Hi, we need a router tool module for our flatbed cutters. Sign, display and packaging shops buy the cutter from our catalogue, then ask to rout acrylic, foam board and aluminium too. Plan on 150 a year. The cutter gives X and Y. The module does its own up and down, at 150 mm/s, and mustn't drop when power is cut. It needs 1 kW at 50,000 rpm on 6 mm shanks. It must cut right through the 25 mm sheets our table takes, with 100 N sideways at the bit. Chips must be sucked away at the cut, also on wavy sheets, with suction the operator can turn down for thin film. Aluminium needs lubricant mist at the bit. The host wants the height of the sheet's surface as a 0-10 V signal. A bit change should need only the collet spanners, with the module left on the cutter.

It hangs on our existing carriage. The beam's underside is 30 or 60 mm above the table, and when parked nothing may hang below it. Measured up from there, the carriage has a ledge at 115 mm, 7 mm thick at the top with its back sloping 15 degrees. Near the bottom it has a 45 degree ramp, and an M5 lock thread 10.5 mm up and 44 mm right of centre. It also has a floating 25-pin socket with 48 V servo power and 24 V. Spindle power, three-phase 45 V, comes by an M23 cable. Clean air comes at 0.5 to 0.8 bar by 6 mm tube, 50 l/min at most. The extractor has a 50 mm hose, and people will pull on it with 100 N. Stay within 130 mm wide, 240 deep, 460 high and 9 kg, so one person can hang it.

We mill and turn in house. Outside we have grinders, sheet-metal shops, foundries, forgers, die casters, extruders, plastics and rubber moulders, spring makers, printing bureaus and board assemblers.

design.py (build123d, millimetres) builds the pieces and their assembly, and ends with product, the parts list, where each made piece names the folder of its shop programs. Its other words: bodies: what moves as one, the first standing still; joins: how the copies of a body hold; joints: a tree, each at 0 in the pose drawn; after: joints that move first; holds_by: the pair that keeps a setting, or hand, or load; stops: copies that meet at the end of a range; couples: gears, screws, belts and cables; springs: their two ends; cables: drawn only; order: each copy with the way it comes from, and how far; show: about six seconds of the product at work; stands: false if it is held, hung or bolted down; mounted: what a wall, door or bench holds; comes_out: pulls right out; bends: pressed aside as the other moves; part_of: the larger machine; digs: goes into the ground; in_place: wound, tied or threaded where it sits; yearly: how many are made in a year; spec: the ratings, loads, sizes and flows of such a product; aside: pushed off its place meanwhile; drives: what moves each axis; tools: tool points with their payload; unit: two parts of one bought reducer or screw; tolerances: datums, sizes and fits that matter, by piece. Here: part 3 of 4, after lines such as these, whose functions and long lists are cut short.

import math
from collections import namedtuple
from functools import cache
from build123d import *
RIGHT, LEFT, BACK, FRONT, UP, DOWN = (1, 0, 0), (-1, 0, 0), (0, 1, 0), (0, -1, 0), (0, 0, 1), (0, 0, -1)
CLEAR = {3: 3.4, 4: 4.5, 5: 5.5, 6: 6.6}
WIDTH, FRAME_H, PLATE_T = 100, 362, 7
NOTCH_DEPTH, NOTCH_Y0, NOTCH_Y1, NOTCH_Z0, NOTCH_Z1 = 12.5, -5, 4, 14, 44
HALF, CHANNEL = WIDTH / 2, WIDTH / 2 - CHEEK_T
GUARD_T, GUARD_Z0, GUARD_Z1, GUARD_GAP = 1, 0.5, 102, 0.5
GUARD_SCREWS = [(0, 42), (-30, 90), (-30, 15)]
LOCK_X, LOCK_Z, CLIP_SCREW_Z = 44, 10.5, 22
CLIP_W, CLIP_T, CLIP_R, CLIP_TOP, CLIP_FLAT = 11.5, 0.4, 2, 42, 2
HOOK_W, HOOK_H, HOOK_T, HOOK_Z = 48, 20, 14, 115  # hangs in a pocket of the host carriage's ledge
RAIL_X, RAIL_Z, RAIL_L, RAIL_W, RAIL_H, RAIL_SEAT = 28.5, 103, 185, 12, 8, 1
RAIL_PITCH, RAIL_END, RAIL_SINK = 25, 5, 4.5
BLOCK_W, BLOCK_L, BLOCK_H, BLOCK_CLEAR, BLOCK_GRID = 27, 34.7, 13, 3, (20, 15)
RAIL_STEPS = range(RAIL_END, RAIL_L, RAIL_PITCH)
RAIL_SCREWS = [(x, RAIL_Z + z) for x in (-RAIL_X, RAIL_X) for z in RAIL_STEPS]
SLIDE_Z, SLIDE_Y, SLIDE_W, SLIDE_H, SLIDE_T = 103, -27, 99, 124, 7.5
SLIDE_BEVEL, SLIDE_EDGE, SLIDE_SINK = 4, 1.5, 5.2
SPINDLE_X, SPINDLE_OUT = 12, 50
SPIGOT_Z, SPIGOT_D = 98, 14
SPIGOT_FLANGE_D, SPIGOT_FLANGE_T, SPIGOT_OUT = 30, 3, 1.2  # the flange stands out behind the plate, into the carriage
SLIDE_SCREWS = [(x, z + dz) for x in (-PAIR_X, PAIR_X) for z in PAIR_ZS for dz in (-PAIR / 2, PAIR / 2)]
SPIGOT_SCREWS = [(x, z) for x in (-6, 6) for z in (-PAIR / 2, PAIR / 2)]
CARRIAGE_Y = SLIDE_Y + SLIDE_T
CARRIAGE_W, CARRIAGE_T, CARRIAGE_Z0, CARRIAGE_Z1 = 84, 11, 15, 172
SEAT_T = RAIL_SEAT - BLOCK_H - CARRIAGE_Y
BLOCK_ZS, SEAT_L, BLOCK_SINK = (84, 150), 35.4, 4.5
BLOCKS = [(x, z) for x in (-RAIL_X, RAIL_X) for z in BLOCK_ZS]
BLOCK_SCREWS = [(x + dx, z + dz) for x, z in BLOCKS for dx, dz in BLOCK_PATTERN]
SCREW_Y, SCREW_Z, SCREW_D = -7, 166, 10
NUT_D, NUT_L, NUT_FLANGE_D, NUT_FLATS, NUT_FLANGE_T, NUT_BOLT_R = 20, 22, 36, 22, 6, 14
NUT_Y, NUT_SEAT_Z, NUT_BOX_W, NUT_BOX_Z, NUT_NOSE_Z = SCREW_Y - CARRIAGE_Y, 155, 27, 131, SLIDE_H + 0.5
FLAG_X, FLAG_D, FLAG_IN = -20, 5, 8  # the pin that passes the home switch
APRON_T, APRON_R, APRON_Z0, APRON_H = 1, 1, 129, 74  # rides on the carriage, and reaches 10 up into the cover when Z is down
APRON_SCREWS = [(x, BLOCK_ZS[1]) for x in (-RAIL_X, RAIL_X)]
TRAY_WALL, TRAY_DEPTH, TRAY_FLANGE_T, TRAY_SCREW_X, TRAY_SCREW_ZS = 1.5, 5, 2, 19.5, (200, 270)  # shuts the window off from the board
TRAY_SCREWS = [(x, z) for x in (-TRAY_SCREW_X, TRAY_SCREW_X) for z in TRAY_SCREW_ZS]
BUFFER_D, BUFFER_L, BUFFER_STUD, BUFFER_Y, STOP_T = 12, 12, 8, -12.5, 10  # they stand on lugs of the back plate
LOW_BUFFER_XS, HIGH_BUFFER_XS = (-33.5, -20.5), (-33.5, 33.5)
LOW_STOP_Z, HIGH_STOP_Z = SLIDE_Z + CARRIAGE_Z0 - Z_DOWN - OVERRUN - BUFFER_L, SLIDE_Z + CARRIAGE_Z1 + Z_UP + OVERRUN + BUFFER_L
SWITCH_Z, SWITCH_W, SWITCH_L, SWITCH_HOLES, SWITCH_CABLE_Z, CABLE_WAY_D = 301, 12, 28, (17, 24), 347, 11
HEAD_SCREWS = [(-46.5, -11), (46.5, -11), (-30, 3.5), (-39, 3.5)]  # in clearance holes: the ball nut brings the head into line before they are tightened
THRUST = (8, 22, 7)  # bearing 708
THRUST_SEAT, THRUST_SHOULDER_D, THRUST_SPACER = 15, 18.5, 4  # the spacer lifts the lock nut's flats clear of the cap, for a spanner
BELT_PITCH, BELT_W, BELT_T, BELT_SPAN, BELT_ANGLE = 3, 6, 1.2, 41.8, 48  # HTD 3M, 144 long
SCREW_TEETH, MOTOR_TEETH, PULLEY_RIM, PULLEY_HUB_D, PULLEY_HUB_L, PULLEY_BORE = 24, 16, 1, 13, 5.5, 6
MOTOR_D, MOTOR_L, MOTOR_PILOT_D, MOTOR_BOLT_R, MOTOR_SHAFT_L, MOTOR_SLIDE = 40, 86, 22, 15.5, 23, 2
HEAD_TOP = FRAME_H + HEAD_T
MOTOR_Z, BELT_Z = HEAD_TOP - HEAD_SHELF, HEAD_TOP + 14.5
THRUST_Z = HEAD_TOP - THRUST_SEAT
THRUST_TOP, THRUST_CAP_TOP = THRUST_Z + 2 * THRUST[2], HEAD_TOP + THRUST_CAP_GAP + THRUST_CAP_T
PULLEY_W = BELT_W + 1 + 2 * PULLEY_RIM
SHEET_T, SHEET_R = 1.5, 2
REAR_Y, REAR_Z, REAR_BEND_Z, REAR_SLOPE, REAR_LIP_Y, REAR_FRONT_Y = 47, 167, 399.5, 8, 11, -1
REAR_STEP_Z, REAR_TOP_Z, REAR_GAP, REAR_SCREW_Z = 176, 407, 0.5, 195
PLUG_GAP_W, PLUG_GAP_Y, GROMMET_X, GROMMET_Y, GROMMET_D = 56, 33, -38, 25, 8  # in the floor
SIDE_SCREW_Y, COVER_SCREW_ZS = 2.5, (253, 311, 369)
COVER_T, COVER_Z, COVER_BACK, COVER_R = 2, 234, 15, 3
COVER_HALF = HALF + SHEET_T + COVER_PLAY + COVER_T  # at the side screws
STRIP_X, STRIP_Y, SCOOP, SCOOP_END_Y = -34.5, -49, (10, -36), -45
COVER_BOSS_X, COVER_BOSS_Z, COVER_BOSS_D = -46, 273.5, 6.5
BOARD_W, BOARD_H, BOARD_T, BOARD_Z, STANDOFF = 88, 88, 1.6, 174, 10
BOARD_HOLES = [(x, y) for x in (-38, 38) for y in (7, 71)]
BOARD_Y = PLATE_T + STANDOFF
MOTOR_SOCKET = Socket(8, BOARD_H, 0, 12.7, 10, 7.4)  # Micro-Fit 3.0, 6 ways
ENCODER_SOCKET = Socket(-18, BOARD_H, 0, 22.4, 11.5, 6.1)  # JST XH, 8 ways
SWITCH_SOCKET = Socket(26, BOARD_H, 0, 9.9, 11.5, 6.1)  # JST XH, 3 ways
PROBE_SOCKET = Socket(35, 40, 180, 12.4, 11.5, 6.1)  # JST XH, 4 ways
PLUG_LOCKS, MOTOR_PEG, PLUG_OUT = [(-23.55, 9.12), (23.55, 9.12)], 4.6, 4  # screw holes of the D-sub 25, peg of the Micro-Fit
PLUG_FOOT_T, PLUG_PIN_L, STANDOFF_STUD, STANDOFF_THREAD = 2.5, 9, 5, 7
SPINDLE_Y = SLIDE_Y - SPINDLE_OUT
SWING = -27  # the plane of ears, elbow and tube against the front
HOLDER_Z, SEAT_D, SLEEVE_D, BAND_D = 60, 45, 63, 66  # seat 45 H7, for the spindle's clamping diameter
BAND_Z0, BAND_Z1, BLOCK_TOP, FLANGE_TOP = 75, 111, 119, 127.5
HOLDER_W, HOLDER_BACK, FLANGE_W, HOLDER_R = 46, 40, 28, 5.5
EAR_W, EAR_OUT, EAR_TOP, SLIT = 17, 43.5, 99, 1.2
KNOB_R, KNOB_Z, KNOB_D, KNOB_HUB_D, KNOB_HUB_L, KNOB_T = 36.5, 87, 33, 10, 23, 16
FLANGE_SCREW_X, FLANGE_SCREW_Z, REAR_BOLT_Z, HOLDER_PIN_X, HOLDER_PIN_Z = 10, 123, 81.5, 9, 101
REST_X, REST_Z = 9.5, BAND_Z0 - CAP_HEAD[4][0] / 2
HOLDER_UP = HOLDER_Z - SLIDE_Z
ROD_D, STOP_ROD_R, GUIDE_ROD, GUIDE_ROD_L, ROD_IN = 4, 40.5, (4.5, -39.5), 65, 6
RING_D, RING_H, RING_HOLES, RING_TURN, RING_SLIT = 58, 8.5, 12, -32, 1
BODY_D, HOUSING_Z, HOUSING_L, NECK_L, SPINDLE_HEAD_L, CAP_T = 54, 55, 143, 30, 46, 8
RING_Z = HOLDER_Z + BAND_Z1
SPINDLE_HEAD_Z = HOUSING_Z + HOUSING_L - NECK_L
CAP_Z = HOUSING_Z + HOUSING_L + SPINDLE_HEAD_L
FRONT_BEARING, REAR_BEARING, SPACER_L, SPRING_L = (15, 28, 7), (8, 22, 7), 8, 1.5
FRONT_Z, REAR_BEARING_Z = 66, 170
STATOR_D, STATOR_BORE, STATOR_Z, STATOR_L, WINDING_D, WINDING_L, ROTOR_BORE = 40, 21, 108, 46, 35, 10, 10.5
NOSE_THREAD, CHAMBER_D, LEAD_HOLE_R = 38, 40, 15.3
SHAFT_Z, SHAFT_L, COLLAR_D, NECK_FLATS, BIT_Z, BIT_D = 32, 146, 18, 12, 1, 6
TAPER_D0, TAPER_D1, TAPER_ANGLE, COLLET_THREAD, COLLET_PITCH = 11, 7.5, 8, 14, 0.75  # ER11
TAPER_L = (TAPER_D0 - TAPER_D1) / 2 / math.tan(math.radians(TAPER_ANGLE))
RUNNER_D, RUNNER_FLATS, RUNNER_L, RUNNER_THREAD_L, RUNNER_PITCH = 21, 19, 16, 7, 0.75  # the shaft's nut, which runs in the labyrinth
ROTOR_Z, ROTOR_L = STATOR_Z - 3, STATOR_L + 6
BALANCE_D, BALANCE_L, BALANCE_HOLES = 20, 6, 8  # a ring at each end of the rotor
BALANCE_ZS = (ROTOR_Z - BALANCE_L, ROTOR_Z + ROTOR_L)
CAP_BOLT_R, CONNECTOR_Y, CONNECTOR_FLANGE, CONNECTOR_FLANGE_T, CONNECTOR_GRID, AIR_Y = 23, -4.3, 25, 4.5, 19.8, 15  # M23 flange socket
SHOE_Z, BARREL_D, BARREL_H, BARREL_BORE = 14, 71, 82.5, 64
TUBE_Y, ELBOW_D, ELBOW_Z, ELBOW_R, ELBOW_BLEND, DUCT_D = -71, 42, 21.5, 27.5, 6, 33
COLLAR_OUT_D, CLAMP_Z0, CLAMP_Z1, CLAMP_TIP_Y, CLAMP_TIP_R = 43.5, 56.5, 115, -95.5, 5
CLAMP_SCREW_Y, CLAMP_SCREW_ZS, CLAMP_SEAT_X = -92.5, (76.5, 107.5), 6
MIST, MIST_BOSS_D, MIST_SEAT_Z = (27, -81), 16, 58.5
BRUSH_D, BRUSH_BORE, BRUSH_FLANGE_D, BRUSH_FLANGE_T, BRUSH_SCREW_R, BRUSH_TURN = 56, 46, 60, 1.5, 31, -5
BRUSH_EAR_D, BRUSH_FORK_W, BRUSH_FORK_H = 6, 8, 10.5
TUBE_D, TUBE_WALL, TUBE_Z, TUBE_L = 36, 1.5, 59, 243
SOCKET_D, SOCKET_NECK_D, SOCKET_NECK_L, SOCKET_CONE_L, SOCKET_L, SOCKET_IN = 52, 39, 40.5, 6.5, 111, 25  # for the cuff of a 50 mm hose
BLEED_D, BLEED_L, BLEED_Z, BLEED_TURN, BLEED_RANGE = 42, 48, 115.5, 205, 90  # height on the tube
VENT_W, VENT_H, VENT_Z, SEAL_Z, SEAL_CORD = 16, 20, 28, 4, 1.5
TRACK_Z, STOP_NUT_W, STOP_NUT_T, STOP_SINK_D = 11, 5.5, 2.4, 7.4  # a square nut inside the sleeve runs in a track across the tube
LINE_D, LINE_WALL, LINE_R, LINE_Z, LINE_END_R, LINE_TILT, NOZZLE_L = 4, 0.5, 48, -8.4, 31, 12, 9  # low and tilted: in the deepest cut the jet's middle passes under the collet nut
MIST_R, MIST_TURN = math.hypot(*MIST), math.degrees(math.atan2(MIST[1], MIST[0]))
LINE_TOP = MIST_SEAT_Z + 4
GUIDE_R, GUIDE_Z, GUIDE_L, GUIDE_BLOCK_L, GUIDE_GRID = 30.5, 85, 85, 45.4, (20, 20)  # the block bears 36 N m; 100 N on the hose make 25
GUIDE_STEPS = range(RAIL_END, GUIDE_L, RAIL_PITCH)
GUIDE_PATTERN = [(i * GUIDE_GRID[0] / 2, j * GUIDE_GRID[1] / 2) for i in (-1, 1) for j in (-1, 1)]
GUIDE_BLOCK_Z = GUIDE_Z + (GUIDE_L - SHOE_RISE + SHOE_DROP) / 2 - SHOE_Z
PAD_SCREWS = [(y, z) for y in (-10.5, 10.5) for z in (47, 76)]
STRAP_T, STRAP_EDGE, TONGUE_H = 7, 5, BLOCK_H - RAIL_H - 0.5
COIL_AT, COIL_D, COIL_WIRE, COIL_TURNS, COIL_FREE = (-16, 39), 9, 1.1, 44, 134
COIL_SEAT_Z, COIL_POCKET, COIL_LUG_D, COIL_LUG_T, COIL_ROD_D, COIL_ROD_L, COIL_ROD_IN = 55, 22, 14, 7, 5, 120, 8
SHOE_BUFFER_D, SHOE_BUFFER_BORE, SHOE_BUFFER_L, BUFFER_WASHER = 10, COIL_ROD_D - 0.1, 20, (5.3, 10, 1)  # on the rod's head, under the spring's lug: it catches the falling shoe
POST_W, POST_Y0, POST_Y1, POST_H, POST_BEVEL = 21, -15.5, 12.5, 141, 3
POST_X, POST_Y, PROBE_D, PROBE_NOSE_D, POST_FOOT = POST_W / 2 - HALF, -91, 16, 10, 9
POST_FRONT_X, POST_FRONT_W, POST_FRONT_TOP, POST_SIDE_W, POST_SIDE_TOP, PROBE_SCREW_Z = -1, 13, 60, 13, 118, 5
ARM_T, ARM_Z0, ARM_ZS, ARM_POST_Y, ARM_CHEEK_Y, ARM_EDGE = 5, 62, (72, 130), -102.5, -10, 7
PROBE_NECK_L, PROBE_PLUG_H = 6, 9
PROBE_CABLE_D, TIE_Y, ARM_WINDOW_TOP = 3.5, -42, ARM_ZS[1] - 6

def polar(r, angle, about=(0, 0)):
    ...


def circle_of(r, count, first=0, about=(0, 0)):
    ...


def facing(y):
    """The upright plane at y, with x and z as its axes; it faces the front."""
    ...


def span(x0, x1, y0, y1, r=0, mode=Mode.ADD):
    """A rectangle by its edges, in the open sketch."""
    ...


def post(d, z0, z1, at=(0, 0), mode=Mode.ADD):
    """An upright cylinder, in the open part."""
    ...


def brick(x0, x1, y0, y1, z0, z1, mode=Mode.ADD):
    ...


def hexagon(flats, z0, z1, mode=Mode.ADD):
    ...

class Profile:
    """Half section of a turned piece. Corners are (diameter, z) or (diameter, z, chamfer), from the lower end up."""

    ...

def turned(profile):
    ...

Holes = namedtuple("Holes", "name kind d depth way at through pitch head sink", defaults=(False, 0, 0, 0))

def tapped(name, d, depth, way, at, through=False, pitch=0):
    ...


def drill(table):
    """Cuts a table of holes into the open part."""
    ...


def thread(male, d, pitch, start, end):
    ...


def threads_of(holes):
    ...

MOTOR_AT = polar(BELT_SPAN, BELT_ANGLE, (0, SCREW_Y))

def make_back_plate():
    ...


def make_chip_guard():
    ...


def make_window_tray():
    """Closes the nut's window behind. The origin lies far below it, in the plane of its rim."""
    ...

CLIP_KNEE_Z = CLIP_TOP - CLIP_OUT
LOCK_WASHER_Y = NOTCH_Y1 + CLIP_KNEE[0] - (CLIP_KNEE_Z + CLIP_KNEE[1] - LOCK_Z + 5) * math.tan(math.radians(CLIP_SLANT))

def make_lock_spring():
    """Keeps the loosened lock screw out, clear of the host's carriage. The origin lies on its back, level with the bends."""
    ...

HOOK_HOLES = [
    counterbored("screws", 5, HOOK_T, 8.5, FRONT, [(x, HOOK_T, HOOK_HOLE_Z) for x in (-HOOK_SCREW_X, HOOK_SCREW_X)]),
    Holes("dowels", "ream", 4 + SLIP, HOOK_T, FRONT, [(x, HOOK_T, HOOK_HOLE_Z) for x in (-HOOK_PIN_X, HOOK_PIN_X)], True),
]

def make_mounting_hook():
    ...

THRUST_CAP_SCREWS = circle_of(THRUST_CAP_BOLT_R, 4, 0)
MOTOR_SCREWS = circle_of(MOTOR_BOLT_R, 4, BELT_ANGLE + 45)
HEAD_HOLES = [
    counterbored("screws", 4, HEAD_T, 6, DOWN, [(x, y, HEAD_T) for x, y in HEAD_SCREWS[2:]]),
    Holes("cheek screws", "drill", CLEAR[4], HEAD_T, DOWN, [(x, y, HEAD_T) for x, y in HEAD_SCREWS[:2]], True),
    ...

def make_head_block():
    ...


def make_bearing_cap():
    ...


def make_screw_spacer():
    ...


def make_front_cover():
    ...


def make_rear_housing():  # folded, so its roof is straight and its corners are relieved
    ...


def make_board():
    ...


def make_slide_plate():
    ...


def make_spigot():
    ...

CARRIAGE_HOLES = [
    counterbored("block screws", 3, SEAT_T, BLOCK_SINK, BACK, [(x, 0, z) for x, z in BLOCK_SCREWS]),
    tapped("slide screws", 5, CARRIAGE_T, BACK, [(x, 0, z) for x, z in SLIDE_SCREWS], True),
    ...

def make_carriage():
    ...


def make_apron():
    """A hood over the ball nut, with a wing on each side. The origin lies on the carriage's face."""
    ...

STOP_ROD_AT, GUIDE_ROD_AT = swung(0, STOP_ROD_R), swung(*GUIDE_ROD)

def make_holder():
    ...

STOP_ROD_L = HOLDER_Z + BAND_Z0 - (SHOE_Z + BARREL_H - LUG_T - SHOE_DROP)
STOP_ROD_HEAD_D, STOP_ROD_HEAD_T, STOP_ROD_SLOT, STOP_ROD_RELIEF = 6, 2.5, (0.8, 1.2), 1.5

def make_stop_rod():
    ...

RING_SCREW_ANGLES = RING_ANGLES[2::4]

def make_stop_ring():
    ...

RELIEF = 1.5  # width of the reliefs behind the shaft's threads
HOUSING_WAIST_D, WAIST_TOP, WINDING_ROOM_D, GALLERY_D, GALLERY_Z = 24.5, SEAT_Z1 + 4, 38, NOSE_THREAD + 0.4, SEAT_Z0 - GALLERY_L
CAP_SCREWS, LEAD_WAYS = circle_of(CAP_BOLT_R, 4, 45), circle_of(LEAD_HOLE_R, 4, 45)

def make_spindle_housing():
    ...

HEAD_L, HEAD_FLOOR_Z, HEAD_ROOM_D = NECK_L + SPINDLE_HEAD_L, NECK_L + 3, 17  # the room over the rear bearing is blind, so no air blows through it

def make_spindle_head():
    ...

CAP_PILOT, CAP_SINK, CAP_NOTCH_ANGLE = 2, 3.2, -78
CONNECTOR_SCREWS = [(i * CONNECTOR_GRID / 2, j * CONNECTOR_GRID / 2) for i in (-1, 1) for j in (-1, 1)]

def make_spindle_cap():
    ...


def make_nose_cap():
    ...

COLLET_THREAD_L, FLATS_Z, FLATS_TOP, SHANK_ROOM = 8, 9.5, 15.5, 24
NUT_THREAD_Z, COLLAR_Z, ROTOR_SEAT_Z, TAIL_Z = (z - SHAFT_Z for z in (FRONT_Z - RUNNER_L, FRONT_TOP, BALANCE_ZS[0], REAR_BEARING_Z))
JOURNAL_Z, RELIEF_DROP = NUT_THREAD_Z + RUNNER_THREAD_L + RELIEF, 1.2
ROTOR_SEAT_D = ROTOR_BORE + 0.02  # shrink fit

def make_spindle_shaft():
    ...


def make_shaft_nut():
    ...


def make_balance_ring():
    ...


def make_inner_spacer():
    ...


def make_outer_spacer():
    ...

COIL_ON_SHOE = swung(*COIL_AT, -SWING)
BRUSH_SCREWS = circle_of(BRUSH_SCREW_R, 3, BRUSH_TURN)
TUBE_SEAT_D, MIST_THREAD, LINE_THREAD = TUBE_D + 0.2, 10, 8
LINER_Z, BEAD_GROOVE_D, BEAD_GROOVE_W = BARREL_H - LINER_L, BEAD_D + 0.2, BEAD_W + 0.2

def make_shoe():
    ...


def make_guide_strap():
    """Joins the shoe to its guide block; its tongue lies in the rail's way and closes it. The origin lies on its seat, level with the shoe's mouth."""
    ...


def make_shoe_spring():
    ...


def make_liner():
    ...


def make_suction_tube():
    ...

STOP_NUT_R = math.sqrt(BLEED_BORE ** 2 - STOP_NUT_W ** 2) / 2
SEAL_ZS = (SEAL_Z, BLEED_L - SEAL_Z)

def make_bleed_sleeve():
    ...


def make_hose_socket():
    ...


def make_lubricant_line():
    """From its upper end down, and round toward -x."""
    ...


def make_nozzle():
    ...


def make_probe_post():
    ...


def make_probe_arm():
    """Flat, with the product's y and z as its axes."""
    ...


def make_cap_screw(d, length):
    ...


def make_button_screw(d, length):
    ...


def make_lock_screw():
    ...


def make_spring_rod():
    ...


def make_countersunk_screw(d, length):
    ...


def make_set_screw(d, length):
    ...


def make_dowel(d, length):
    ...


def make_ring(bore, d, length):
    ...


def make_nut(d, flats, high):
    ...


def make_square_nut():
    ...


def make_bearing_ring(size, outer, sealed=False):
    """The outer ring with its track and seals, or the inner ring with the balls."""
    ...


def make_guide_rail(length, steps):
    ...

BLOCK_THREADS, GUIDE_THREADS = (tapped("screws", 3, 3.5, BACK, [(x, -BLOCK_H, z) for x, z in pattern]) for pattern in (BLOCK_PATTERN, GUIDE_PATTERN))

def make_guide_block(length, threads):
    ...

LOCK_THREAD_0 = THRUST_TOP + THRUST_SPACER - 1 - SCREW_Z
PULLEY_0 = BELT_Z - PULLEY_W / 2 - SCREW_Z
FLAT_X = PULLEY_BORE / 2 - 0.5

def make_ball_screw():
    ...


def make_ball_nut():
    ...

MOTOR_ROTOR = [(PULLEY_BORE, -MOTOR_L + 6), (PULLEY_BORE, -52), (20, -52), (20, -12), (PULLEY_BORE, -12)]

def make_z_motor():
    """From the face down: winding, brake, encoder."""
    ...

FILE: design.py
def make_z_motor_rotor():
    with BuildPart() as rotor:
        revolve(Profile([*MOTOR_ROTOR, (PULLEY_BORE, MOTOR_SHAFT_L, 0.4)]).sketch(), Axis.Z)
        brick(FLAT_X, PULLEY_BORE, -PULLEY_BORE, PULLEY_BORE, 6, MOTOR_SHAFT_L, Mode.SUBTRACT)
    return rotor.part


def tip_r(teeth):
    return teeth * BELT_PITCH / math.tau - 0.38


PULLEY_SCREW_Z = (PULLEY_W + PULLEY_HUB_L) / 2
PULLEY_THREAD = tapped("set screw", 3, PULLEY_HUB_D / 2 - 2, LEFT, [(PULLEY_HUB_D / 2, 0, PULLEY_SCREW_Z)], True)


def make_pulley(teeth, flanged):
    with BuildPart() as pulley:
        with BuildSketch():
            Circle(tip_r(teeth))
            with PolarLocations(tip_r(teeth) - 0.3, teeth):
                Circle(0.9, mode=Mode.SUBTRACT)
        extrude(amount=PULLEY_W / 2, both=True)
        for z in (-PULLEY_W / 2, PULLEY_W / 2 - PULLEY_RIM) if flanged else ():
            post(2 * tip_r(teeth) + 4, z, z + PULLEY_RIM)
        post(PULLEY_HUB_D, 0, PULLEY_W / 2 + PULLEY_HUB_L)
        post(PULLEY_BORE, -PULLEY_W, PULLEY_W + PULLEY_HUB_L, mode=Mode.SUBTRACT)
        drill([PULLEY_THREAD])
    return pulley.part


def make_belt():
    big, small = tip_r(SCREW_TEETH), tip_r(MOTOR_TEETH)
    wrap = math.degrees(math.acos((big - small) / BELT_SPAN))
    with BuildPart() as belt:
        for back, mode in ((BELT_T, Mode.ADD), (0, Mode.SUBTRACT)):
            with BuildSketch():
                with BuildLine():
                    first = CenterArc((0, 0), big + back, wrap, 360 - 2 * wrap)
                    second = CenterArc((BELT_SPAN, 0), small + back, -wrap, 2 * wrap)
                    Line(first @ 1, second @ 0)
                    Line(second @ 1, first @ 0)
                make_face()
            extrude(amount=BELT_W / 2, both=True, mode=mode)
    return belt.part


def make_buffer():
    return turned(Profile([(4, -BUFFER_STUD, 0.4), (4, 0), (BUFFER_D, 0), (BUFFER_D, BUFFER_L, 0.5)]))


def make_shoe_buffer():
    return make_ring(SHOE_BUFFER_BORE, SHOE_BUFFER_D, SHOE_BUFFER_L)


def make_home_switch():
    with BuildPart() as switch:
        with BuildSketch(facing(0)):
            span(-SWITCH_W / 2, SWITCH_W / 2, 0, SWITCH_L, 1.5)
            with Locations(*[(0, z) for z in SWITCH_HOLES]):
                Circle(CLEAR[3] / 2, mode=Mode.SUBTRACT)
        extrude(amount=SWITCH_W)
    return switch.part


def make_standoff():
    with BuildPart() as pillar:
        hexagon(5.5, 0, STANDOFF)
        post(3, -STANDOFF_STUD, 0)
        post(3, STANDOFF - STANDOFF_THREAD, STANDOFF, mode=Mode.SUBTRACT)
    return pillar.part


def make_carriage_plug():
    """D-sub 25, angled, at the board's edge; its two guide pins enter the host's socket before its shell does."""
    with BuildPart() as plug:
        brick(-26.5, 26.5, 0, 12, 0, 12.5)
        for x, y in PLUG_LOCKS:
            brick(x - 3.5, x + 3.5, y - 3.5, 12, PLUG_FOOT_T, 12.5, Mode.SUBTRACT)
            post(3.2, 0, PLUG_FOOT_T, (x, y), Mode.SUBTRACT)
            with Locations(Plane((x, 0, 6.25), z_dir=FRONT)):
                add(turned(Profile([(3, 0), (3, PLUG_PIN_L - 2.5), (0.8, PLUG_PIN_L)])))
        with BuildSketch(facing(0)) as shell:
            with Locations((0, 6.25)):
                Trapezoid(39.5, 8.4, 80)
            fillet(shell.vertices(), 2)
        extrude(amount=6.4)
        with BuildSketch(facing(-6.4)):
            with Locations((0, 6.25)):
                RectangleRounded(35.5, 6.8, 1.5)
        extrude(amount=-5, mode=Mode.SUBTRACT)
    return plug.part


def make_socket(size):
    with BuildPart() as socket:
        brick(-size.w / 2, size.w / 2, -size.length, 0, 0, size.h)
        brick(0.8 - size.w / 2, size.w / 2 - 0.8, -6, 0, 0.8, size.h - 0.8, Mode.SUBTRACT)
        brick(-1, 1, -6, 0, size.h - 0.8, size.h, Mode.SUBTRACT)
    return socket.part


def make_plug(size):
    with BuildPart() as plug:
        brick(0.78 - size.w / 2, size.w / 2 - 0.78, -6, PLUG_OUT, 0.8, size.h - 0.8)
        brick(-0.9, 0.9, -6, PLUG_OUT, size.h - 0.8, size.h)
    return plug.part


def make_grommet(bore, hole, wall):
    return turned(Profile([(hole + 3, -1.5, 0.7), (hole + 3, 0), (hole, 0), (hole, wall), (hole + 3, wall), (hole + 3, wall + 1.5, 0.7)], [(bore, -1.5), (bore, wall + 1.5)]))


def make_cable_tie():
    """Round the probe arm's upper bar and the cable on it."""
    top = POST_H - ARM_WINDOW_TOP + PROBE_CABLE_D + 0.2
    with BuildPart() as tie:
        with BuildSketch(Plane.XZ):
            span(-ARM_T - 1, 1, -1, top + 1, 1)
            span(-ARM_T - 4, -ARM_T, 6, 10.5)
            span(-ARM_T, 0, 0, top, mode=Mode.SUBTRACT)
        extrude(amount=1.25, both=True)
    return tie.part


def make_knob():
    """From the hub's bearing face outward."""
    rim, top = KNOB_D / 2, KNOB_HUB_L + KNOB_T
    with BuildPart() as knob:
        with BuildSketch(Plane.XZ):
            with BuildLine():
                Polyline((0, top), (0, -EAR_W), (2.4, -EAR_W), (3, 0.6 - EAR_W), (3, 0), (KNOB_HUB_D / 2, 0), (KNOB_HUB_D / 2, KNOB_HUB_L - 3), (rim - 3, KNOB_HUB_L))
                ThreePointArc((rim - 3, KNOB_HUB_L), (rim, KNOB_HUB_L + 7), (rim - 1.5, top - 2))
                RadiusArc((rim - 1.5, top - 2), (0, top), -60)
            make_face()
        revolve(axis=Axis.Z)
        with Locations((0, 0, top)), PolarLocations(rim + 4.5, 3):
            Cone(10.5, 13, 7, align=(Align.CENTER, Align.CENTER, Align.MAX), mode=Mode.SUBTRACT)
    return knob.part


def make_spindle_stator():
    with BuildPart() as stator:
        revolve(Profile([(WINDING_D, -WINDING_L, 2), (WINDING_D, 0), (STATOR_D - 0.04, 0), (STATOR_D - 0.04, STATOR_L), (WINDING_D, STATOR_L), (WINDING_D, STATOR_L + WINDING_L, 1)],
                        [(STATOR_BORE + 2, -WINDING_L), (STATOR_BORE, 0), (STATOR_BORE, STATOR_L), (STATOR_BORE + 2, STATOR_L + WINDING_L)]).sketch(), Axis.Z)
        with Locations((0, 0, STATOR_L / 2)), PolarLocations(STATOR_BORE / 2, 12):
            Box(2, 1.2, STATOR_L, mode=Mode.SUBTRACT)
    return stator.part


def make_spindle_rotor():
    return turned(Profile([(STATOR_BORE - 0.6, 0, 0.2), (STATOR_BORE - 0.6, ROTOR_L, 0.2)], [(ROTOR_BORE, 0), (ROTOR_BORE, ROTOR_L)]))


SCREW_NUT = (THRUST[0], 16, 14, 6.5)


def make_lock_nut(thread_d, d, flats, high):
    with BuildPart() as nut:
        revolve(Profile([(thread_d + 4, 0), (thread_d + 4, 1), (d, 1, 0.3), (d, high, 0.3)], [(thread_d, 0), (thread_d, high)]).sketch(), Axis.Z)
        brick(-d, d, -flats / 2, flats / 2, 0, high, Mode.INTERSECT)
    return nut.part


COLLET_NOSE = [(8, -4), (TAPER_D0 + 0.4, -1.4)]


def make_collet():
    with BuildPart() as collet:
        revolve(Profile([*COLLET_NOSE, (TAPER_D0, 0), (TAPER_D1, TAPER_L)], [(BIT_D - 0.04, -4), (BIT_D - 0.04, TAPER_L)]).sketch(), Axis.Z)
        for turn, z in ((0, 2), (90, 6.5)):
            with Locations(Location((0, 0, z), (0, 0, turn))):
                Box(14, 0.4, 13, mode=Mode.SUBTRACT)
    return collet.part


def make_collet_nut():
    with BuildPart() as nut:
        revolve(Profile([(19, -4.5, 1.5), (19, 7, 0.4)], [(8, -4.5), *COLLET_NOSE, (COLLET_THREAD, -1.4), (COLLET_THREAD, 7)]).sketch(), Axis.Z)
        hexagon(17, -5, 8, Mode.INTERSECT)
    return nut.part


def make_router_bit():
    with BuildPart() as bit:
        post(BIT_D, 0, 50)
        with BuildSketch() as flute:
            with Locations((2, 0)):
                Circle(2.3)
        add(Solid.extrude_linear_with_rotation(flute.face(), (0, 0, 0), (0, 0, 25), 360), mode=Mode.SUBTRACT)
    return bit.part


def make_spindle_connector():
    crests = [p for k in range(9) for p in ((22, 20.5 + k), (23, 21 + k))]
    with BuildPart() as connector:
        with BuildSketch():
            RectangleRounded(CONNECTOR_FLANGE, CONNECTOR_FLANGE, 2.5)
        extrude(amount=CONNECTOR_FLANGE_T)
        revolve(Profile([(17.8, -8), (17.8, 0), (22, 0), (22, 16.5), (23.4, 17), (23.4, 18), (21.5, 18), (21.5, 20), *crests, (21.5, 30), (21.5, 34.5, 0.8)],
                        [(0, -8), (0, 21), (19, 21), (19, 34.5)]).sketch(), Axis.Z)
        for at in circle_of(5.5, 6):
            post(2, 21, 31, at)
        drill([Holes("screws", "drill", 2.8, CONNECTOR_FLANGE_T, DOWN, [(x, y, CONNECTOR_FLANGE_T) for x, y in CONNECTOR_SCREWS], True)])
    return connector.part


def make_o_ring(bore, cord):
    with BuildPart() as ring:
        Torus((bore + cord) / 2, cord / 2)
    return ring.part


def make_air_fitting():
    with BuildPart() as fitting:
        revolve(Profile([(5, -5, 0.4), (5, 0), (8, 0), (8, 4), (9, 5), (9, 17.5, 0.5), (7.5, 17.5), (7.5, 18.5), (9, 18.5), (9, 19.5, 0.3)], [(2.5, -5), (2.5, 6), (6, 6), (6, 19.5)]).sketch(), Axis.Z)
    return fitting.part


ADAPTER_H, ADAPTER_SEAL_T = 5.5, 2


def make_lubricant_adapter():
    hex_nut = make_nut(MIST_THREAD - 2, 15, ADAPTER_H)
    with BuildPart() as adapter:
        add(hex_nut)
        revolve(Profile([(MIST_THREAD, -7, 0.5), (MIST_THREAD, 0)], [(4, -7), (4, -1), (MIST_THREAD - 2, -1), (MIST_THREAD - 2, 0)]).sketch(), Axis.Z)
    return adapter.part


def make_lubricant_coupling():
    hex_nut = make_nut(4, 15, 10.5)
    with BuildPart() as coupling:
        add(hex_nut)
        revolve(Profile([(MIST_THREAD - 2, -7, 0.5), (MIST_THREAD - 2, 0), (14.5, 0), (14.5, 25.5, 0.5), (12, 25.5), (12, 26.5), (14, 26.5), (14, 28.5, 0.8)],
                        [(4, -7), (4, 14), (8, 14), (8, 28.5)]).sketch(), Axis.Z)
    return coupling.part


def make_line_fitting():
    with BuildPart() as fitting:
        hexagon(10, 0, 4)
        post(LINE_THREAD, -6, 0)
        revolve(Profile([(3, -6), (3, MIST_SEAT_Z - LINE_TOP), (LINE_D, MIST_SEAT_Z - LINE_TOP), (LINE_D, 4)]).sketch(), Axis.Z, mode=Mode.SUBTRACT)
    return fitting.part


def make_brush():
    with BuildPart() as brush:
        revolve(Profile([(BRUSH_D, -SHOE_Z), (BRUSH_D, 0), (BRUSH_FLANGE_D - 0.2, 0), (BRUSH_FLANGE_D - 0.2, BRUSH_FLANGE_T)], [(BRUSH_BORE + 2, -SHOE_Z), (BRUSH_BORE, -1.5), (BRUSH_BORE, BRUSH_FLANGE_T)]).sketch(), Axis.Z)
        with BuildSketch(Plane.XY.offset(-SHOE_Z)):
            with PolarLocations(BRUSH_D / 2, 72):
                Rectangle(12, 0.5)
        extrude(amount=SHOE_Z - 1.5, mode=Mode.SUBTRACT)
        with BuildSketch():  # solid fork that steadies the nozzle
            Circle(BRUSH_D / 2)
            Circle(BRUSH_BORE / 2, mode=Mode.SUBTRACT)
            Rectangle(BRUSH_D, BRUSH_FORK_W, rotation=MIST_TURN, align=(Align.MIN, Align.CENTER), mode=Mode.INTERSECT)
        extrude(amount=-BRUSH_FORK_H)
        with BuildSketch(Plane.XY.offset(LINE_Z + LINE_D / 2)):
            Rectangle(BRUSH_D, LINE_D, rotation=MIST_TURN, align=(Align.MIN, Align.CENTER))
        extrude(amount=-SHOE_Z, mode=Mode.SUBTRACT)
        for at in BRUSH_SCREWS:
            post(BRUSH_EAR_D - 0.2, 0, BRUSH_FLANGE_T, at)
            post(CLEAR[3], 0, BRUSH_FLANGE_T, at, Mode.SUBTRACT)
    return brush.part


def make_surface_probe():
    return turned(Profile([(PROBE_NOSE_D, 1, 0.5), (PROBE_NOSE_D, POST_FOOT), (PROBE_D, POST_FOOT), (PROBE_D, POST_H, 0.5), (8, POST_H), (8, POST_H + PROBE_NECK_L + 5, 0.4)]))


def make_probe_connector():
    with BuildPart() as plug:
        with BuildSketch():
            span(-POST_W / 2, POST_W / 2, POST_Y0, POST_Y1, 2)
        extrude(amount=PROBE_PLUG_H)
        post(8, 0, 5, mode=Mode.SUBTRACT)
    return plug.part


# ================================================================ assembly
FROM_FRONT, FROM_BACK, FROM_RIGHT, FROM_LEFT, FROM_BELOW = Rot(90, 0, 0), Rot(-90, 0, 0), Rot(0, 90, 0), Rot(0, -90, 0), Rot(180, 0, 0)
ON_SLIDE, ON_CARRIAGE = Pos(0, SLIDE_Y, SLIDE_Z), Pos(0, CARRIAGE_Y, SLIDE_Z)
ON_SCREW, ON_MOTOR = Pos(0, SCREW_Y), Pos(*MOTOR_AT)
ON_BOARD = Location(Plane((0, BOARD_Y, BOARD_Z), x_dir=LEFT, z_dir=BACK))
ON_AXIS = Pos(SPINDLE_X, SPINDLE_Y)
ON_HOLDER, ON_SPINDLE = ON_AXIS * Pos(Z=HOLDER_Z), ON_AXIS * Rot(Z=SWING)
ON_CAP, ON_RING = ON_SPINDLE * Pos(Z=CAP_Z + CAP_T), ON_AXIS * Pos(Z=RING_Z) * Rot(Z=RING_TURN)
ON_COIL_ROD = ON_HOLDER * Pos(*COIL_AT, BAND_Z0 + COIL_POCKET - COIL_ROD_L)
ON_KNOB = ON_SPINDLE * Pos(EAR_W / 2, -KNOB_R, HOLDER_Z + KNOB_Z) * FROM_RIGHT
ON_SHOE = ON_SPINDLE * Pos(Z=SHOE_Z)
ON_GUIDE = ON_SPINDLE * Pos(-GUIDE_R, 0) * Rot(Z=-90)
ON_STRAP = ON_GUIDE * Pos(0, -BLOCK_H, SHOE_Z)

ON_TUBE = ON_SHOE * Pos(0, TUBE_Y, TUBE_Z) * Rot(Z=BLEED_TURN)
ON_BLEED = ON_TUBE * Pos(Z=BLEED_Z) * Rot(Z=-BLEED_RANGE)
ON_STOP = ON_BLEED * Pos(Z=TRACK_Z) * Rot(Z=BLEED_RANGE / 2) * FROM_RIGHT
ON_MIST = ON_SHOE * Pos(*MIST) * Rot(Z=MIST_TURN)
ON_NOZZLE = ON_MIST * Pos(LINE_END_R - MIST_R, 0, LINE_Z) * Rot(0, -90 - LINE_TILT, 0)
ON_POST = Pos(POST_X, POST_Y)
FRONT_ZS, THRUST_ZS = (FRONT_Z, FRONT_Z + FRONT_BEARING[2] + SPACER_L), (THRUST_Z, THRUST_Z + THRUST[2])
BUFFER_PLACES = [*[Pos(x, BUFFER_Y, LOW_STOP_Z) for x in LOW_BUFFER_XS], *[Pos(x, BUFFER_Y, HIGH_STOP_Z) * FROM_BELOW for x in HIGH_BUFFER_XS]]
SIDES = ((1, FROM_RIGHT), (-1, FROM_LEFT))


def on_board(socket):
    return ON_BOARD * Pos(socket.x, socket.y, BOARD_T) * Rot(Z=socket.turn)


if __name__ == "__main__":
    rail, block, buffer, standoff = make_guide_rail(RAIL_L, RAIL_STEPS), make_guide_block(BLOCK_L, BLOCK_THREADS), make_buffer(), make_standoff()
    seal, spigot_screw, balance_ring = make_o_ring(TUBE_D, SEAL_CORD), make_countersunk_screw(3, 8), make_balance_ring()
    assembly = Compound(children=[
        Pos() * make_back_plate(),  # Back plate-1
        FROM_FRONT * make_chip_guard(),  # Chip guard-1
        *[Pos(x, -GUARD_T, z) * FROM_FRONT * make_button_screw(4, 8) for x, z in GUARD_SCREWS],  # Guard screw
        Pos(LOCK_X, NOTCH_Y1, CLIP_KNEE_Z) * make_lock_spring(),  # Lock spring-1
        Pos(LOCK_X, NOTCH_Y1 - CLIP_T, CLIP_SCREW_Z) * FROM_FRONT * make_button_screw(3, 6),  # Lock spring screw-1
        Pos(LOCK_X, LOCK_WASHER_Y, LOCK_Z) * FROM_FRONT * make_ring(5.3, 10, 1),  # Lock washer-1
        Pos(LOCK_X, LOCK_WASHER_Y - 1, LOCK_Z) * FROM_FRONT * make_lock_screw(),  # Lock screw-1
        Pos(0, PLATE_T, HOOK_Z) * make_mounting_hook(),  # Mounting hook-1
        *[Pos(x, PLATE_T + HOOK_T - HOOK_HOLES[0].sink, HOOK_Z + z) * FROM_BACK * make_cap_screw(5, 12) for x, _, z in HOOK_HOLES[0].at],  # Hook screw
        *[Pos(x, 0, HOOK_Z + z) * FROM_BACK * make_dowel(4, 16) for x, _, z in HOOK_HOLES[1].at],  # Hook dowel
        *[Pos(x, RAIL_SEAT, RAIL_Z) * rail for x in (-RAIL_X, RAIL_X)],  # Guide rail
        *[Pos(x, RAIL_SEAT - RAIL_H + RAIL_SINK, z) * FROM_FRONT * make_cap_screw(3, 8) for x, z in RAIL_SCREWS],  # Rail screw
        *[place * buffer for place in BUFFER_PLACES],  # Buffer
        Pos(0, PLATE_T) * make_window_tray(),  # Window tray-1
        *[Pos(x, PLATE_T + TRAY_FLANGE_T, z) * FROM_BACK * make_button_screw(3, 6) for x, z in TRAY_SCREWS],  # Tray screw
        Pos(FLAG_X, 0, SWITCH_Z) * make_home_switch(),  # Home switch-1
        *[Pos(FLAG_X, -SWITCH_W, SWITCH_Z + z) * FROM_FRONT * make_cap_screw(3, 18) for z in SWITCH_HOLES],  # Switch screw
        Pos(FLAG_X, 0, SWITCH_CABLE_Z) * FROM_BACK * make_grommet(4.2, CABLE_WAY_D, PLATE_T),  # Switch grommet-1
        Pos(Z=FRAME_H) * make_head_block(),  # Head block-1
        *[Pos(x, y, HEAD_TOP) * make_cap_screw(4, 25) for x, y in HEAD_SCREWS[:2]],  # Cheek screw
        *[Pos(x, y, HEAD_TOP - HEAD_HOLES[0].sink) * make_cap_screw(4, 20) for x, y in HEAD_SCREWS[2:]],  # Head screw
        *[ON_SCREW * Pos(Z=z) * make_bearing_ring(THRUST, True) for z in THRUST_ZS],  # Screw bearing outer ring
        *[ON_SCREW * Pos(Z=z) * make_bearing_ring(THRUST, False) for z in THRUST_ZS],  # Screw bearing inner ring
        ON_SCREW * Pos(Z=THRUST_CAP_TOP) * FROM_BELOW * make_bearing_cap(),  # Bearing cap-1
        *[ON_SCREW * Pos(x, y, THRUST_CAP_TOP - 0.04) * make_countersunk_screw(3, 10) for x, y in THRUST_CAP_SCREWS],  # Bearing cap screw
        ON_SCREW * Pos(Z=SCREW_Z) * make_ball_screw(),  # Ball screw-1
        ON_SCREW * Pos(Z=THRUST_TOP) * make_screw_spacer(),  # Screw spacer-1
        ON_SCREW * Pos(Z=THRUST_TOP + THRUST_SPACER) * make_lock_nut(*SCREW_NUT),  # Lock nut-1
        ON_SCREW * Pos(Z=BELT_Z) * make_pulley(SCREW_TEETH, True),  # Screw pulley-1
        ON_MOTOR * Pos(Z=MOTOR_Z) * make_z_motor(),  # Z motor-1
        ON_MOTOR * Pos(Z=MOTOR_Z) * make_z_motor_rotor(),  # Z motor rotor-1
        *[ON_MOTOR * Pos(x, y, HEAD_TOP) * make_ring(3.2, 7, 0.5) for x, y in MOTOR_SCREWS],  # Motor washer
        *[ON_MOTOR * Pos(x, y, HEAD_TOP + 0.5) * make_cap_screw(3, 10) for x, y in MOTOR_SCREWS],  # Motor screw
        ON_MOTOR * Pos(Z=BELT_Z) * FROM_BELOW * make_pulley(MOTOR_TEETH, False),  # Motor pulley-1
        *[place * Pos(FLAT_X + 4, 0, BELT_Z + s * PULLEY_SCREW_Z) * FROM_RIGHT * make_set_screw(3, 4) for place, s in ((ON_SCREW, 1), (ON_MOTOR, -1))],  # Pulley set screw
        ON_SCREW * Pos(Z=BELT_Z) * Rot(Z=BELT_ANGLE) * make_belt(),  # Belt-1
        *[ON_BOARD * Pos(x, y, -STANDOFF) * standoff for x, y in BOARD_HOLES + PLUG_LOCKS],  # Standoff
        ON_BOARD * make_board(),  # Board-1
        *[ON_BOARD * Pos(x, y, BOARD_T) * make_cap_screw(3, 6) for x, y in BOARD_HOLES],  # Board screw
        ON_BOARD * Pos(Z=BOARD_T) * make_carriage_plug(),  # Carriage plug-1
        *[ON_BOARD * Pos(x, y, BOARD_T + PLUG_FOOT_T) * make_cap_screw(3, 10) for x, y in PLUG_LOCKS],  # Plug screw
        on_board(MOTOR_SOCKET) * make_socket(MOTOR_SOCKET),  # Motor socket-1
        on_board(MOTOR_SOCKET) * make_plug(MOTOR_SOCKET),  # Motor plug-1
        on_board(ENCODER_SOCKET) * make_socket(ENCODER_SOCKET),  # Encoder socket-1
        on_board(ENCODER_SOCKET) * make_plug(ENCODER_SOCKET),  # Encoder plug-1
        on_board(SWITCH_SOCKET) * make_socket(SWITCH_SOCKET),  # Switch socket-1
        on_board(SWITCH_SOCKET) * make_plug(SWITCH_SOCKET),  # Switch plug-1
        on_board(PROBE_SOCKET) * make_socket(PROBE_SOCKET),  # Probe socket-1
        on_board(PROBE_SOCKET) * make_plug(PROBE_SOCKET),  # Probe plug-1
        Pos(Z=REAR_Z) * make_rear_housing(),  # Rear housing-1
        Pos(GROMMET_X, GROMMET_Y, REAR_Z) * make_grommet(PROBE_CABLE_D, GROMMET_D, SHEET_T),  # Grommet-1
        *[Pos(s * (HALF + SHEET_T), SIDE_SCREW_Y, REAR_SCREW_Z) * way * make_button_screw(3, 6) for s, way in SIDES],  # Housing screw
        Pos(Z=COVER_Z) * make_front_cover(),  # Front cover-1
        *[Pos(s * COVER_HALF, SIDE_SCREW_Y, z) * way * make_button_screw(3, 8) for s, way in SIDES for z in COVER_SCREW_ZS],  # Cover screw
        Pos(COVER_BOSS_X, STRIP_Y, COVER_BOSS_Z) * FROM_FRONT * make_button_screw(3, 35),  # Cover front screw-1
        ON_POST * make_probe_post(),  # Probe post-1
        Location(Plane.YZ.offset(-HALF - ARM_T)) * make_probe_arm(),  # Probe arm-1
        *[Pos(-HALF - ARM_T, y, z) * FROM_LEFT * make_cap_screw(4, 12) for y in (ARM_POST_Y, ARM_CHEEK_Y) for z in ARM_ZS],  # Arm screw
        ON_POST * make_surface_probe(),  # Surface probe-1
        ON_POST * Pos(PROBE_NOSE_D / 2 + 6, 0, PROBE_SCREW_Z) * FROM_RIGHT * make_cap_screw(3, 6),  # Probe screw-1
        ON_POST * Pos(Z=POST_H + PROBE_NECK_L) * make_probe_connector(),  # Probe connector-1
        Pos(-HALF, TIE_Y, ARM_WINDOW_TOP) * make_cable_tie(),  # Cable tie-1
        *[Pos(x, RAIL_SEAT, SLIDE_Z + z) * block for x, z in BLOCKS],  # Guide block
        ON_CARRIAGE * make_carriage(),  # Carriage-1
        *[ON_CARRIAGE * Pos(x, BLOCK_SINK, z) * FROM_FRONT * make_cap_screw(3, 6) for x, z in BLOCK_SCREWS],  # Block screw
        ON_CARRIAGE * Pos(0, NUT_Y, NUT_SEAT_Z) * make_ball_nut(),  # Ball nut-1
        *[ON_CARRIAGE * Pos(0, NUT_Y + y, NUT_SEAT_Z + NUT_FLANGE_T) * make_cap_screw(4, 16) for y in (-NUT_BOLT_R, NUT_BOLT_R)],  # Nut screw
        ON_CARRIAGE * Pos(FLAG_X, SEAT_T / 2, CARRIAGE_Z1 - FLAG_IN) * make_dowel(FLAG_D, 30),  # Switch pin-1
        ON_CARRIAGE * Pos(Z=APRON_Z0) * make_apron(),  # Apron-1
        *[ON_CARRIAGE * Pos(x, -APRON_T, z) * FROM_FRONT * make_button_screw(3, 6) for x, z in APRON_SCREWS],  # Apron screw
        ON_SLIDE * make_slide_plate(),  # Slide plate-1
        *[ON_SLIDE * Pos(x, SLIDE_SINK, z) * FROM_FRONT * make_cap_screw(5, 8) for x, z in SLIDE_SCREWS],  # Slide screw
        ON_CARRIAGE * Pos(SPINDLE_X, SPIGOT_OUT, SPIGOT_Z) * FROM_FRONT * make_spigot(),  # Spigot-1
        *[ON_CARRIAGE * Pos(SPINDLE_X + x, SPIGOT_OUT - 0.04, SPIGOT_Z + z) * FROM_BACK * spigot_screw for x, z in SPIGOT_SCREWS],  # Spigot screw
        *[ON_HOLDER * Pos(x, SPINDLE_OUT, REST_Z) * FROM_FRONT * make_cap_screw(4, 6) for x in (-REST_X, REST_X)],  # Rest screw
        *[ON_HOLDER * Pos(x, SPINDLE_OUT + 6, HOLDER_PIN_Z) * FROM_FRONT * make_dowel(4, 12) for x in (-HOLDER_PIN_X, HOLDER_PIN_X)],  # Holder dowel
        ON_HOLDER * make_holder(),  # Holder-1
        *[ON_HOLDER * Pos(x, HOLDER_BACK, FLANGE_SCREW_Z) * FROM_FRONT * make_cap_screw(4, 16) for x in (-FLANGE_SCREW_X, FLANGE_SCREW_X)],  # Flange screw
        ON_CARRIAGE * Pos(SPINDLE_X, CARRIAGE_T - CARRIAGE_HOLES[2].sink, HOLDER_UP + REAR_BOLT_Z) * FROM_BACK * make_cap_screw(6, 25),  # Holder bolt-1
        ON_HOLDER * Pos(*GUIDE_ROD_AT, BAND_Z0 + ROD_IN - GUIDE_ROD_L) * make_dowel(ROD_D, GUIDE_ROD_L),  # Guide rod-1
        ON_HOLDER * Pos(*STOP_ROD_AT, BAND_Z0 - STOP_ROD_L) * make_stop_rod(),  # Stop rod-1
        ON_GUIDE * Pos(Z=GUIDE_Z) * make_guide_rail(GUIDE_L, GUIDE_STEPS),  # Shoe rail-1
        *[ON_GUIDE * Pos(0, RAIL_SINK - RAIL_H, GUIDE_Z + z) * FROM_FRONT * make_cap_screw(3, 8) for z in GUIDE_STEPS],  # Shoe rail screw
        ON_COIL_ROD * make_spring_rod(),  # Spring rod-1
        ON_COIL_ROD * make_ring(*BUFFER_WASHER),  # Buffer washer-1
        ON_COIL_ROD * Pos(Z=BUFFER_WASHER[2]) * make_shoe_buffer(),  # Shoe buffer-1
        ON_SHOE * Pos(*COIL_ON_SHOE, COIL_SEAT_Z) * make_shoe_spring(),  # Shoe spring-1
        ON_KNOB * Rot(Z=85) * make_knob(),  # Knob-1
        ON_RING * make_stop_ring(),  # Stop ring-1
        *[ON_RING * Rot(Z=a) * Pos(SEAT_D / 2 + 6, 0, RING_H / 2) * FROM_RIGHT * make_set_screw(3, 6) for a in RING_SCREW_ANGLES],  # Ring set screw
        ON_SPINDLE * Pos(Z=HOUSING_Z) * make_spindle_housing(),  # Spindle housing-1
        ON_SPINDLE * Pos(Z=STATOR_Z) * make_spindle_stator(),  # Spindle stator-1
        ON_SPINDLE * Pos(Z=HOUSING_Z) * make_nose_cap(),  # Nose cap-1
        *[ON_SPINDLE * Pos(Z=z) * make_bearing_ring(FRONT_BEARING, True, sealed=True) for z in FRONT_ZS],  # Front bearing outer ring
        ON_SPINDLE * Pos(Z=FRONT_Z + FRONT_BEARING[2]) * make_outer_spacer(),  # Outer spacer-1
        ON_SPINDLE * Pos(Z=REAR_BEARING_Z) * make_bearing_ring(REAR_BEARING, True, sealed=True),  # Rear bearing outer ring-1
        ON_SPINDLE * Pos(Z=REAR_BEARING_Z + REAR_BEARING[2]) * make_ring(18, REAR_BEARING[1] - 0.3, SPRING_L),  # Preload spring-1
        ON_SPINDLE * Pos(Z=SPINDLE_HEAD_Z) * make_spindle_head(),  # Spindle head-1
        ON_SPINDLE * Pos(Z=CAP_Z) * make_spindle_cap(),  # Spindle cap-1
        *[ON_CAP * Pos(x, y, -CAP_SINK) * make_cap_screw(3, 55) for x, y in CAP_SCREWS],  # Spindle cap screw
        ON_CAP * Pos(0, CONNECTOR_Y) * make_spindle_connector(),  # Spindle connector-1
        ON_CAP * Pos(0, CONNECTOR_Y, 19) * make_o_ring(21.5, 1.5),  # Connector seal-1
        *[ON_CAP * Pos(x, y + CONNECTOR_Y, CONNECTOR_FLANGE_T) * make_cap_screw(2.5, 10) for x, y in CONNECTOR_SCREWS],  # Connector screw
        ON_CAP * Pos(0, AIR_Y) * make_ring(5.1, 9, 1.5),  # Air seal-1
        ON_CAP * Pos(0, AIR_Y, 1.5) * make_air_fitting(),  # Air fitting-1
        ON_SPINDLE * Pos(Z=SHAFT_Z) * make_spindle_shaft(),  # Spindle shaft-1
        *[ON_SPINDLE * Pos(Z=z) * make_bearing_ring(FRONT_BEARING, False) for z in FRONT_ZS],  # Front bearing inner ring
        ON_SPINDLE * Pos(Z=FRONT_Z + FRONT_BEARING[2]) * make_inner_spacer(),  # Inner spacer-1
        ON_SPINDLE * Pos(Z=FRONT_Z - RUNNER_L) * make_shaft_nut(),  # Shaft nut-1
        ON_SPINDLE * Pos(Z=ROTOR_Z) * make_spindle_rotor(),  # Spindle rotor-1
        *[ON_SPINDLE * Pos(Z=z) * balance_ring for z in BALANCE_ZS],  # Balance ring
        *[ON_SPINDLE * Pos(s * (ROTOR_SEAT_D / 2 + 4), 0, z + BALANCE_L / 2) * way * make_set_screw(3, 4) for s, way in SIDES for z in BALANCE_ZS],  # Balancing screw
        ON_SPINDLE * Pos(Z=REAR_BEARING_Z) * make_bearing_ring(REAR_BEARING, False),  # Rear bearing inner ring-1
        ON_SPINDLE * Pos(Z=SHAFT_Z) * make_collet(),  # Collet-1
        ON_SPINDLE * Pos(Z=SHAFT_Z) * make_collet_nut(),  # Collet nut-1
        ON_SPINDLE * Pos(Z=BIT_Z) * make_router_bit(),  # Router bit-1
        ON_SHOE * make_shoe(),  # Shoe-1
        ON_SHOE * Pos(Z=LINER_Z) * make_liner(),  # Liner-1
        ON_GUIDE * Pos(Z=SHOE_Z + GUIDE_BLOCK_Z) * make_guide_block(GUIDE_BLOCK_L, GUIDE_THREADS),  # Shoe block-1
        ON_STRAP * make_guide_strap(),  # Guide strap-1
        *[ON_STRAP * Pos(x, -STRAP_T, z) * FROM_FRONT * make_cap_screw(4, 14) for x, z in PAD_SCREWS],  # Strap screw
        *[ON_STRAP * Pos(x, -STRAP_T, GUIDE_BLOCK_Z + z) * FROM_FRONT * make_cap_screw(3, 10) for x, z in GUIDE_PATTERN],  # Shoe block screw
        ON_SHOE * make_brush(),  # Brush-1
        *[ON_SHOE * Pos(x, y) * FROM_BELOW * make_cap_screw(3, 6) for x, y in BRUSH_SCREWS],  # Brush screw
        ON_TUBE * make_suction_tube(),  # Suction tube-1
        *[ON_SHOE * Pos(CLAMP_SEAT_X, CLAMP_SCREW_Y, z) * FROM_RIGHT * make_cap_screw(3, 12) for z in CLAMP_SCREW_ZS],  # Tube clamp screw
        ON_TUBE * Pos(Z=TUBE_L - SOCKET_IN) * make_hose_socket(),  # Hose socket-1
        ON_BLEED * make_bleed_sleeve(),  # Bleed sleeve-1
        *[ON_BLEED * Pos(Z=z) * seal for z in SEAL_ZS],  # Sleeve seal
        ON_STOP * Pos(Z=STOP_NUT_R - STOP_NUT_T) * make_square_nut(),  # Sleeve nut-1
        ON_STOP * Pos(Z=(BLEED_D - STOP_SINK_D + 2.24 * 3) / 2) * make_countersunk_screw(3, 6),  # Sleeve screw-1
        ON_MIST * Pos(Z=CLAMP_Z1) * make_lubricant_adapter(),  # Lubricant adapter-1
        ON_MIST * Pos(Z=CLAMP_Z1 + ADAPTER_H) * make_ring(8.1, 14, ADAPTER_SEAL_T),  # Lubricant seal-1
        ON_MIST * Pos(Z=CLAMP_Z1 + ADAPTER_H + ADAPTER_SEAL_T) * Rot(Z=20) * make_lubricant_coupling(),  # Lubricant coupling-1
        ON_MIST * Pos(Z=MIST_SEAT_Z) * FROM_BELOW * make_line_fitting(),  # Line fitting-1
        ON_MIST * Pos(Z=LINE_TOP) * make_lubricant_line(),  # Lubricant line-1
        ON_NOZZLE * make_nozzle(),  # Nozzle-1
    ])


# ================================================================ product
ALU, STAINLESS = "aluminium 6061-T6", "stainless steel 303"
SATIN = "satin aluminium"
GUIDE = "profile rail guide MGN12C, rail 185 with two blocks"
SHOE_GUIDE = "profile rail guide MGN12H, rail 85 with one block, light preload, with end and bottom seals"
BALL_SCREW = "ball screw 10 x 4 with flanged nut and wipers, end machined"
Z_MOTOR = "brushless servo motor 40 mm, 48 V 100 W, 0.22 N m, with 24 V power-off brake and incremental encoder"
SPINDLE_MOTOR = "frameless high-frequency motor, 2 poles, 45 V 1000 W, 1000 Hz, with thermistor"
FRONT_PAIR = "hybrid angular-contact spindle bearing 71902 C, 15 x 28 x 7, sealed, greased for life"
REAR_ONE = "hybrid angular-contact spindle bearing 708 C, 8 x 22 x 7, sealed, greased for life"


def made(name, material, finish, **more):
    return {name: {"folder": name.lower().replace(" ", "_"), "material": material, "finish": finish, **more}}


def bought(name, material, finish=None, **more):
    return {"bought": name, "material": material, "finish": finish or material, **more}


def along_z(male, d, pitch, z0, z1):
    return thread(male, d, pitch, (0, 0, z0), (0, 0, z1))


def copies(piece, count, first=1):
    return [f"{piece}-{k}" for k in range(first, first + count)]


def one(*pieces):
    return [f"{piece}-1" for piece in pieces]


def put(names, way, travel):
    return {"put": names, "from": way, "travel": travel}


def place_of(location, *point):
    return tuple((location * Pos(*point)).position)


def way_of(location, *way):
    return tuple((location * Pos(*way)).position - location.position)


def plug_end(socket, x=0):
    return place_of(on_board(socket), x, PLUG_OUT, socket.h / 2)


def spindle_lead(d, finish, k):
    """From the connector's contacts, through a way in the head, to the winding."""
    start = polar(4.5, 45 + 90 * k, (0, CONNECTOR_Y))
    stations = [(*start, CAP_Z), (*LEAD_WAYS[k], SPINDLE_HEAD_Z + HEAD_FLOOR_Z + 4), (*LEAD_WAYS[k], STATOR_Z + STATOR_L + WINDING_L)]
    return {"d": d, "finish": finish, "through": [["spindle case", place_of(ON_SPINDLE, *p), DOWN] for p in stations]}


ACROSS = way_of(ON_SPINDLE, 1, 0, 0)
UNDER_BLOCKS = [f"Rail screw-{k + 1}" for k, (_, z) in enumerate(RAIL_SCREWS) if any(abs(z - SLIDE_Z - at) < BLOCK_L / 2 + 3 for at in BLOCK_ZS)]
UNDER_SHOE_BLOCK = [f"Shoe rail screw-{k + 1}" for k, z in enumerate(GUIDE_STEPS) if abs(GUIDE_Z + z - SHOE_Z - GUIDE_BLOCK_Z) < GUIDE_BLOCK_L / 2 + 3]
SOCKETS = ("Motor", "Encoder", "Switch", "Probe")
CUT = BIT_Z + 25  # through the thickest sheet

product = {
    "name": "Router module with 1 kW spindle for a flatbed cutter",
    "yearly": 150,
    "part_of": "flatbed cutter",
    "stands": False,
    "mounted": one("Mounting hook"),
    "pieces": {
        **made("Back plate", ALU, SATIN),
        **made("Chip guard", "aluminium 5052-H32", "#4a4e55 paint"),
        **made("Lock spring", "stainless spring steel 301", "blackened steel", flexible=True),
        **made("Mounting hook", "alloy steel 42CrMo4", "blackened steel"),
        **made("Head block", ALU, SATIN),
        **made("Bearing cap", ALU, SATIN),
        **made("Screw spacer", STAINLESS, "stainless steel"),
        **made("Board", "FR4", "green"),
        **made("Rear housing", "aluminium 5052-H32", "#303234 paint"),
        **made("Front cover", "PC-ABS", "#c9ccd2 paint"),
        **made("Probe post", ALU, SATIN),
        **made("Probe arm", "aluminium 5052-H32", "#4a4e55 paint"),
        **made("Carriage", ALU, SATIN),
        **made("Slide plate", ALU, SATIN),
        **made("Spigot", STAINLESS, "stainless steel"),
        **made("Holder", ALU, SATIN),
        **made("Stop rod", STAINLESS, "stainless steel", threads=[along_z(True, 3, 0.5, STOP_ROD_L + STOP_ROD_RELIEF, STOP_ROD_L + ROD_IN)]),
        **made("Stop ring", STAINLESS, "stainless steel"),
        **made("Spindle housing", STAINLESS, "stainless steel", threads=[along_z(False, NOSE_THREAD, 1, 0, GALLERY_Z)]),
        **made("Spindle head", STAINLESS, "stainless steel"),
        **made("Spindle cap", STAINLESS, "stainless steel"),
        **made("Nose cap", STAINLESS, "stainless steel", threads=[along_z(True, NOSE_THREAD, 1, GALLERY_Z, 0)]),
        **made("Spindle shaft", "alloy steel 42CrMo4", "steel", threads=[
            along_z(True, COLLET_THREAD, COLLET_PITCH, 0, COLLET_THREAD_L), along_z(True, FRONT_BEARING[0], RUNNER_PITCH, NUT_THREAD_Z, JOURNAL_Z - RELIEF)]),
        **made("Inner spacer", STAINLESS, "stainless steel"),
        **made("Outer spacer", STAINLESS, "stainless steel"),
        **made("Shoe", "aluminium A356", "cast aluminium"),
        **made("Liner", "acetal (POM)", "white plastic"),
        **made("Suction tube", ALU, "aluminium"),
        **made("Hose socket", ALU, SATIN),
        **made("Bleed sleeve", "acetal (POM)", "#2a2c30 plastic"),
        **made("Lubricant line", "stainless steel 304", "stainless steel"),
        **made("Nozzle", "brass C360", "nickel"),
        **made("Window tray", "PA12", "black plastic"),
        **made("Apron", "aluminium 5052-H32", "#303234 paint"),
        **made("Guide strap", ALU, SATIN),
        **made("Shoe spring", "spring steel", "steel"),
        **made("Shaft nut", STAINLESS, "stainless steel", threads=[along_z(False, FRONT_BEARING[0], RUNNER_PITCH, 0, RUNNER_THREAD_L)]),
        **made("Balance ring", STAINLESS, "stainless steel"),
        "Guide rail": bought(GUIDE, "steel", grams=120),
        "Guide block": bought(GUIDE, "steel", grams=34, threads=threads_of(BLOCK_THREADS)),

        "Shoe rail": bought(SHOE_GUIDE, "steel", grams=55),
        "Shoe block": bought(SHOE_GUIDE, "steel", grams=54, threads=threads_of(GUIDE_THREADS)),
        "Ball screw": bought(BALL_SCREW, "steel", grams=120, threads=[along_z(True, THRUST[0], 1, PULLEY_0, LOCK_THREAD_0)]),
        "Ball nut": bought(BALL_SCREW, "steel", grams=70),
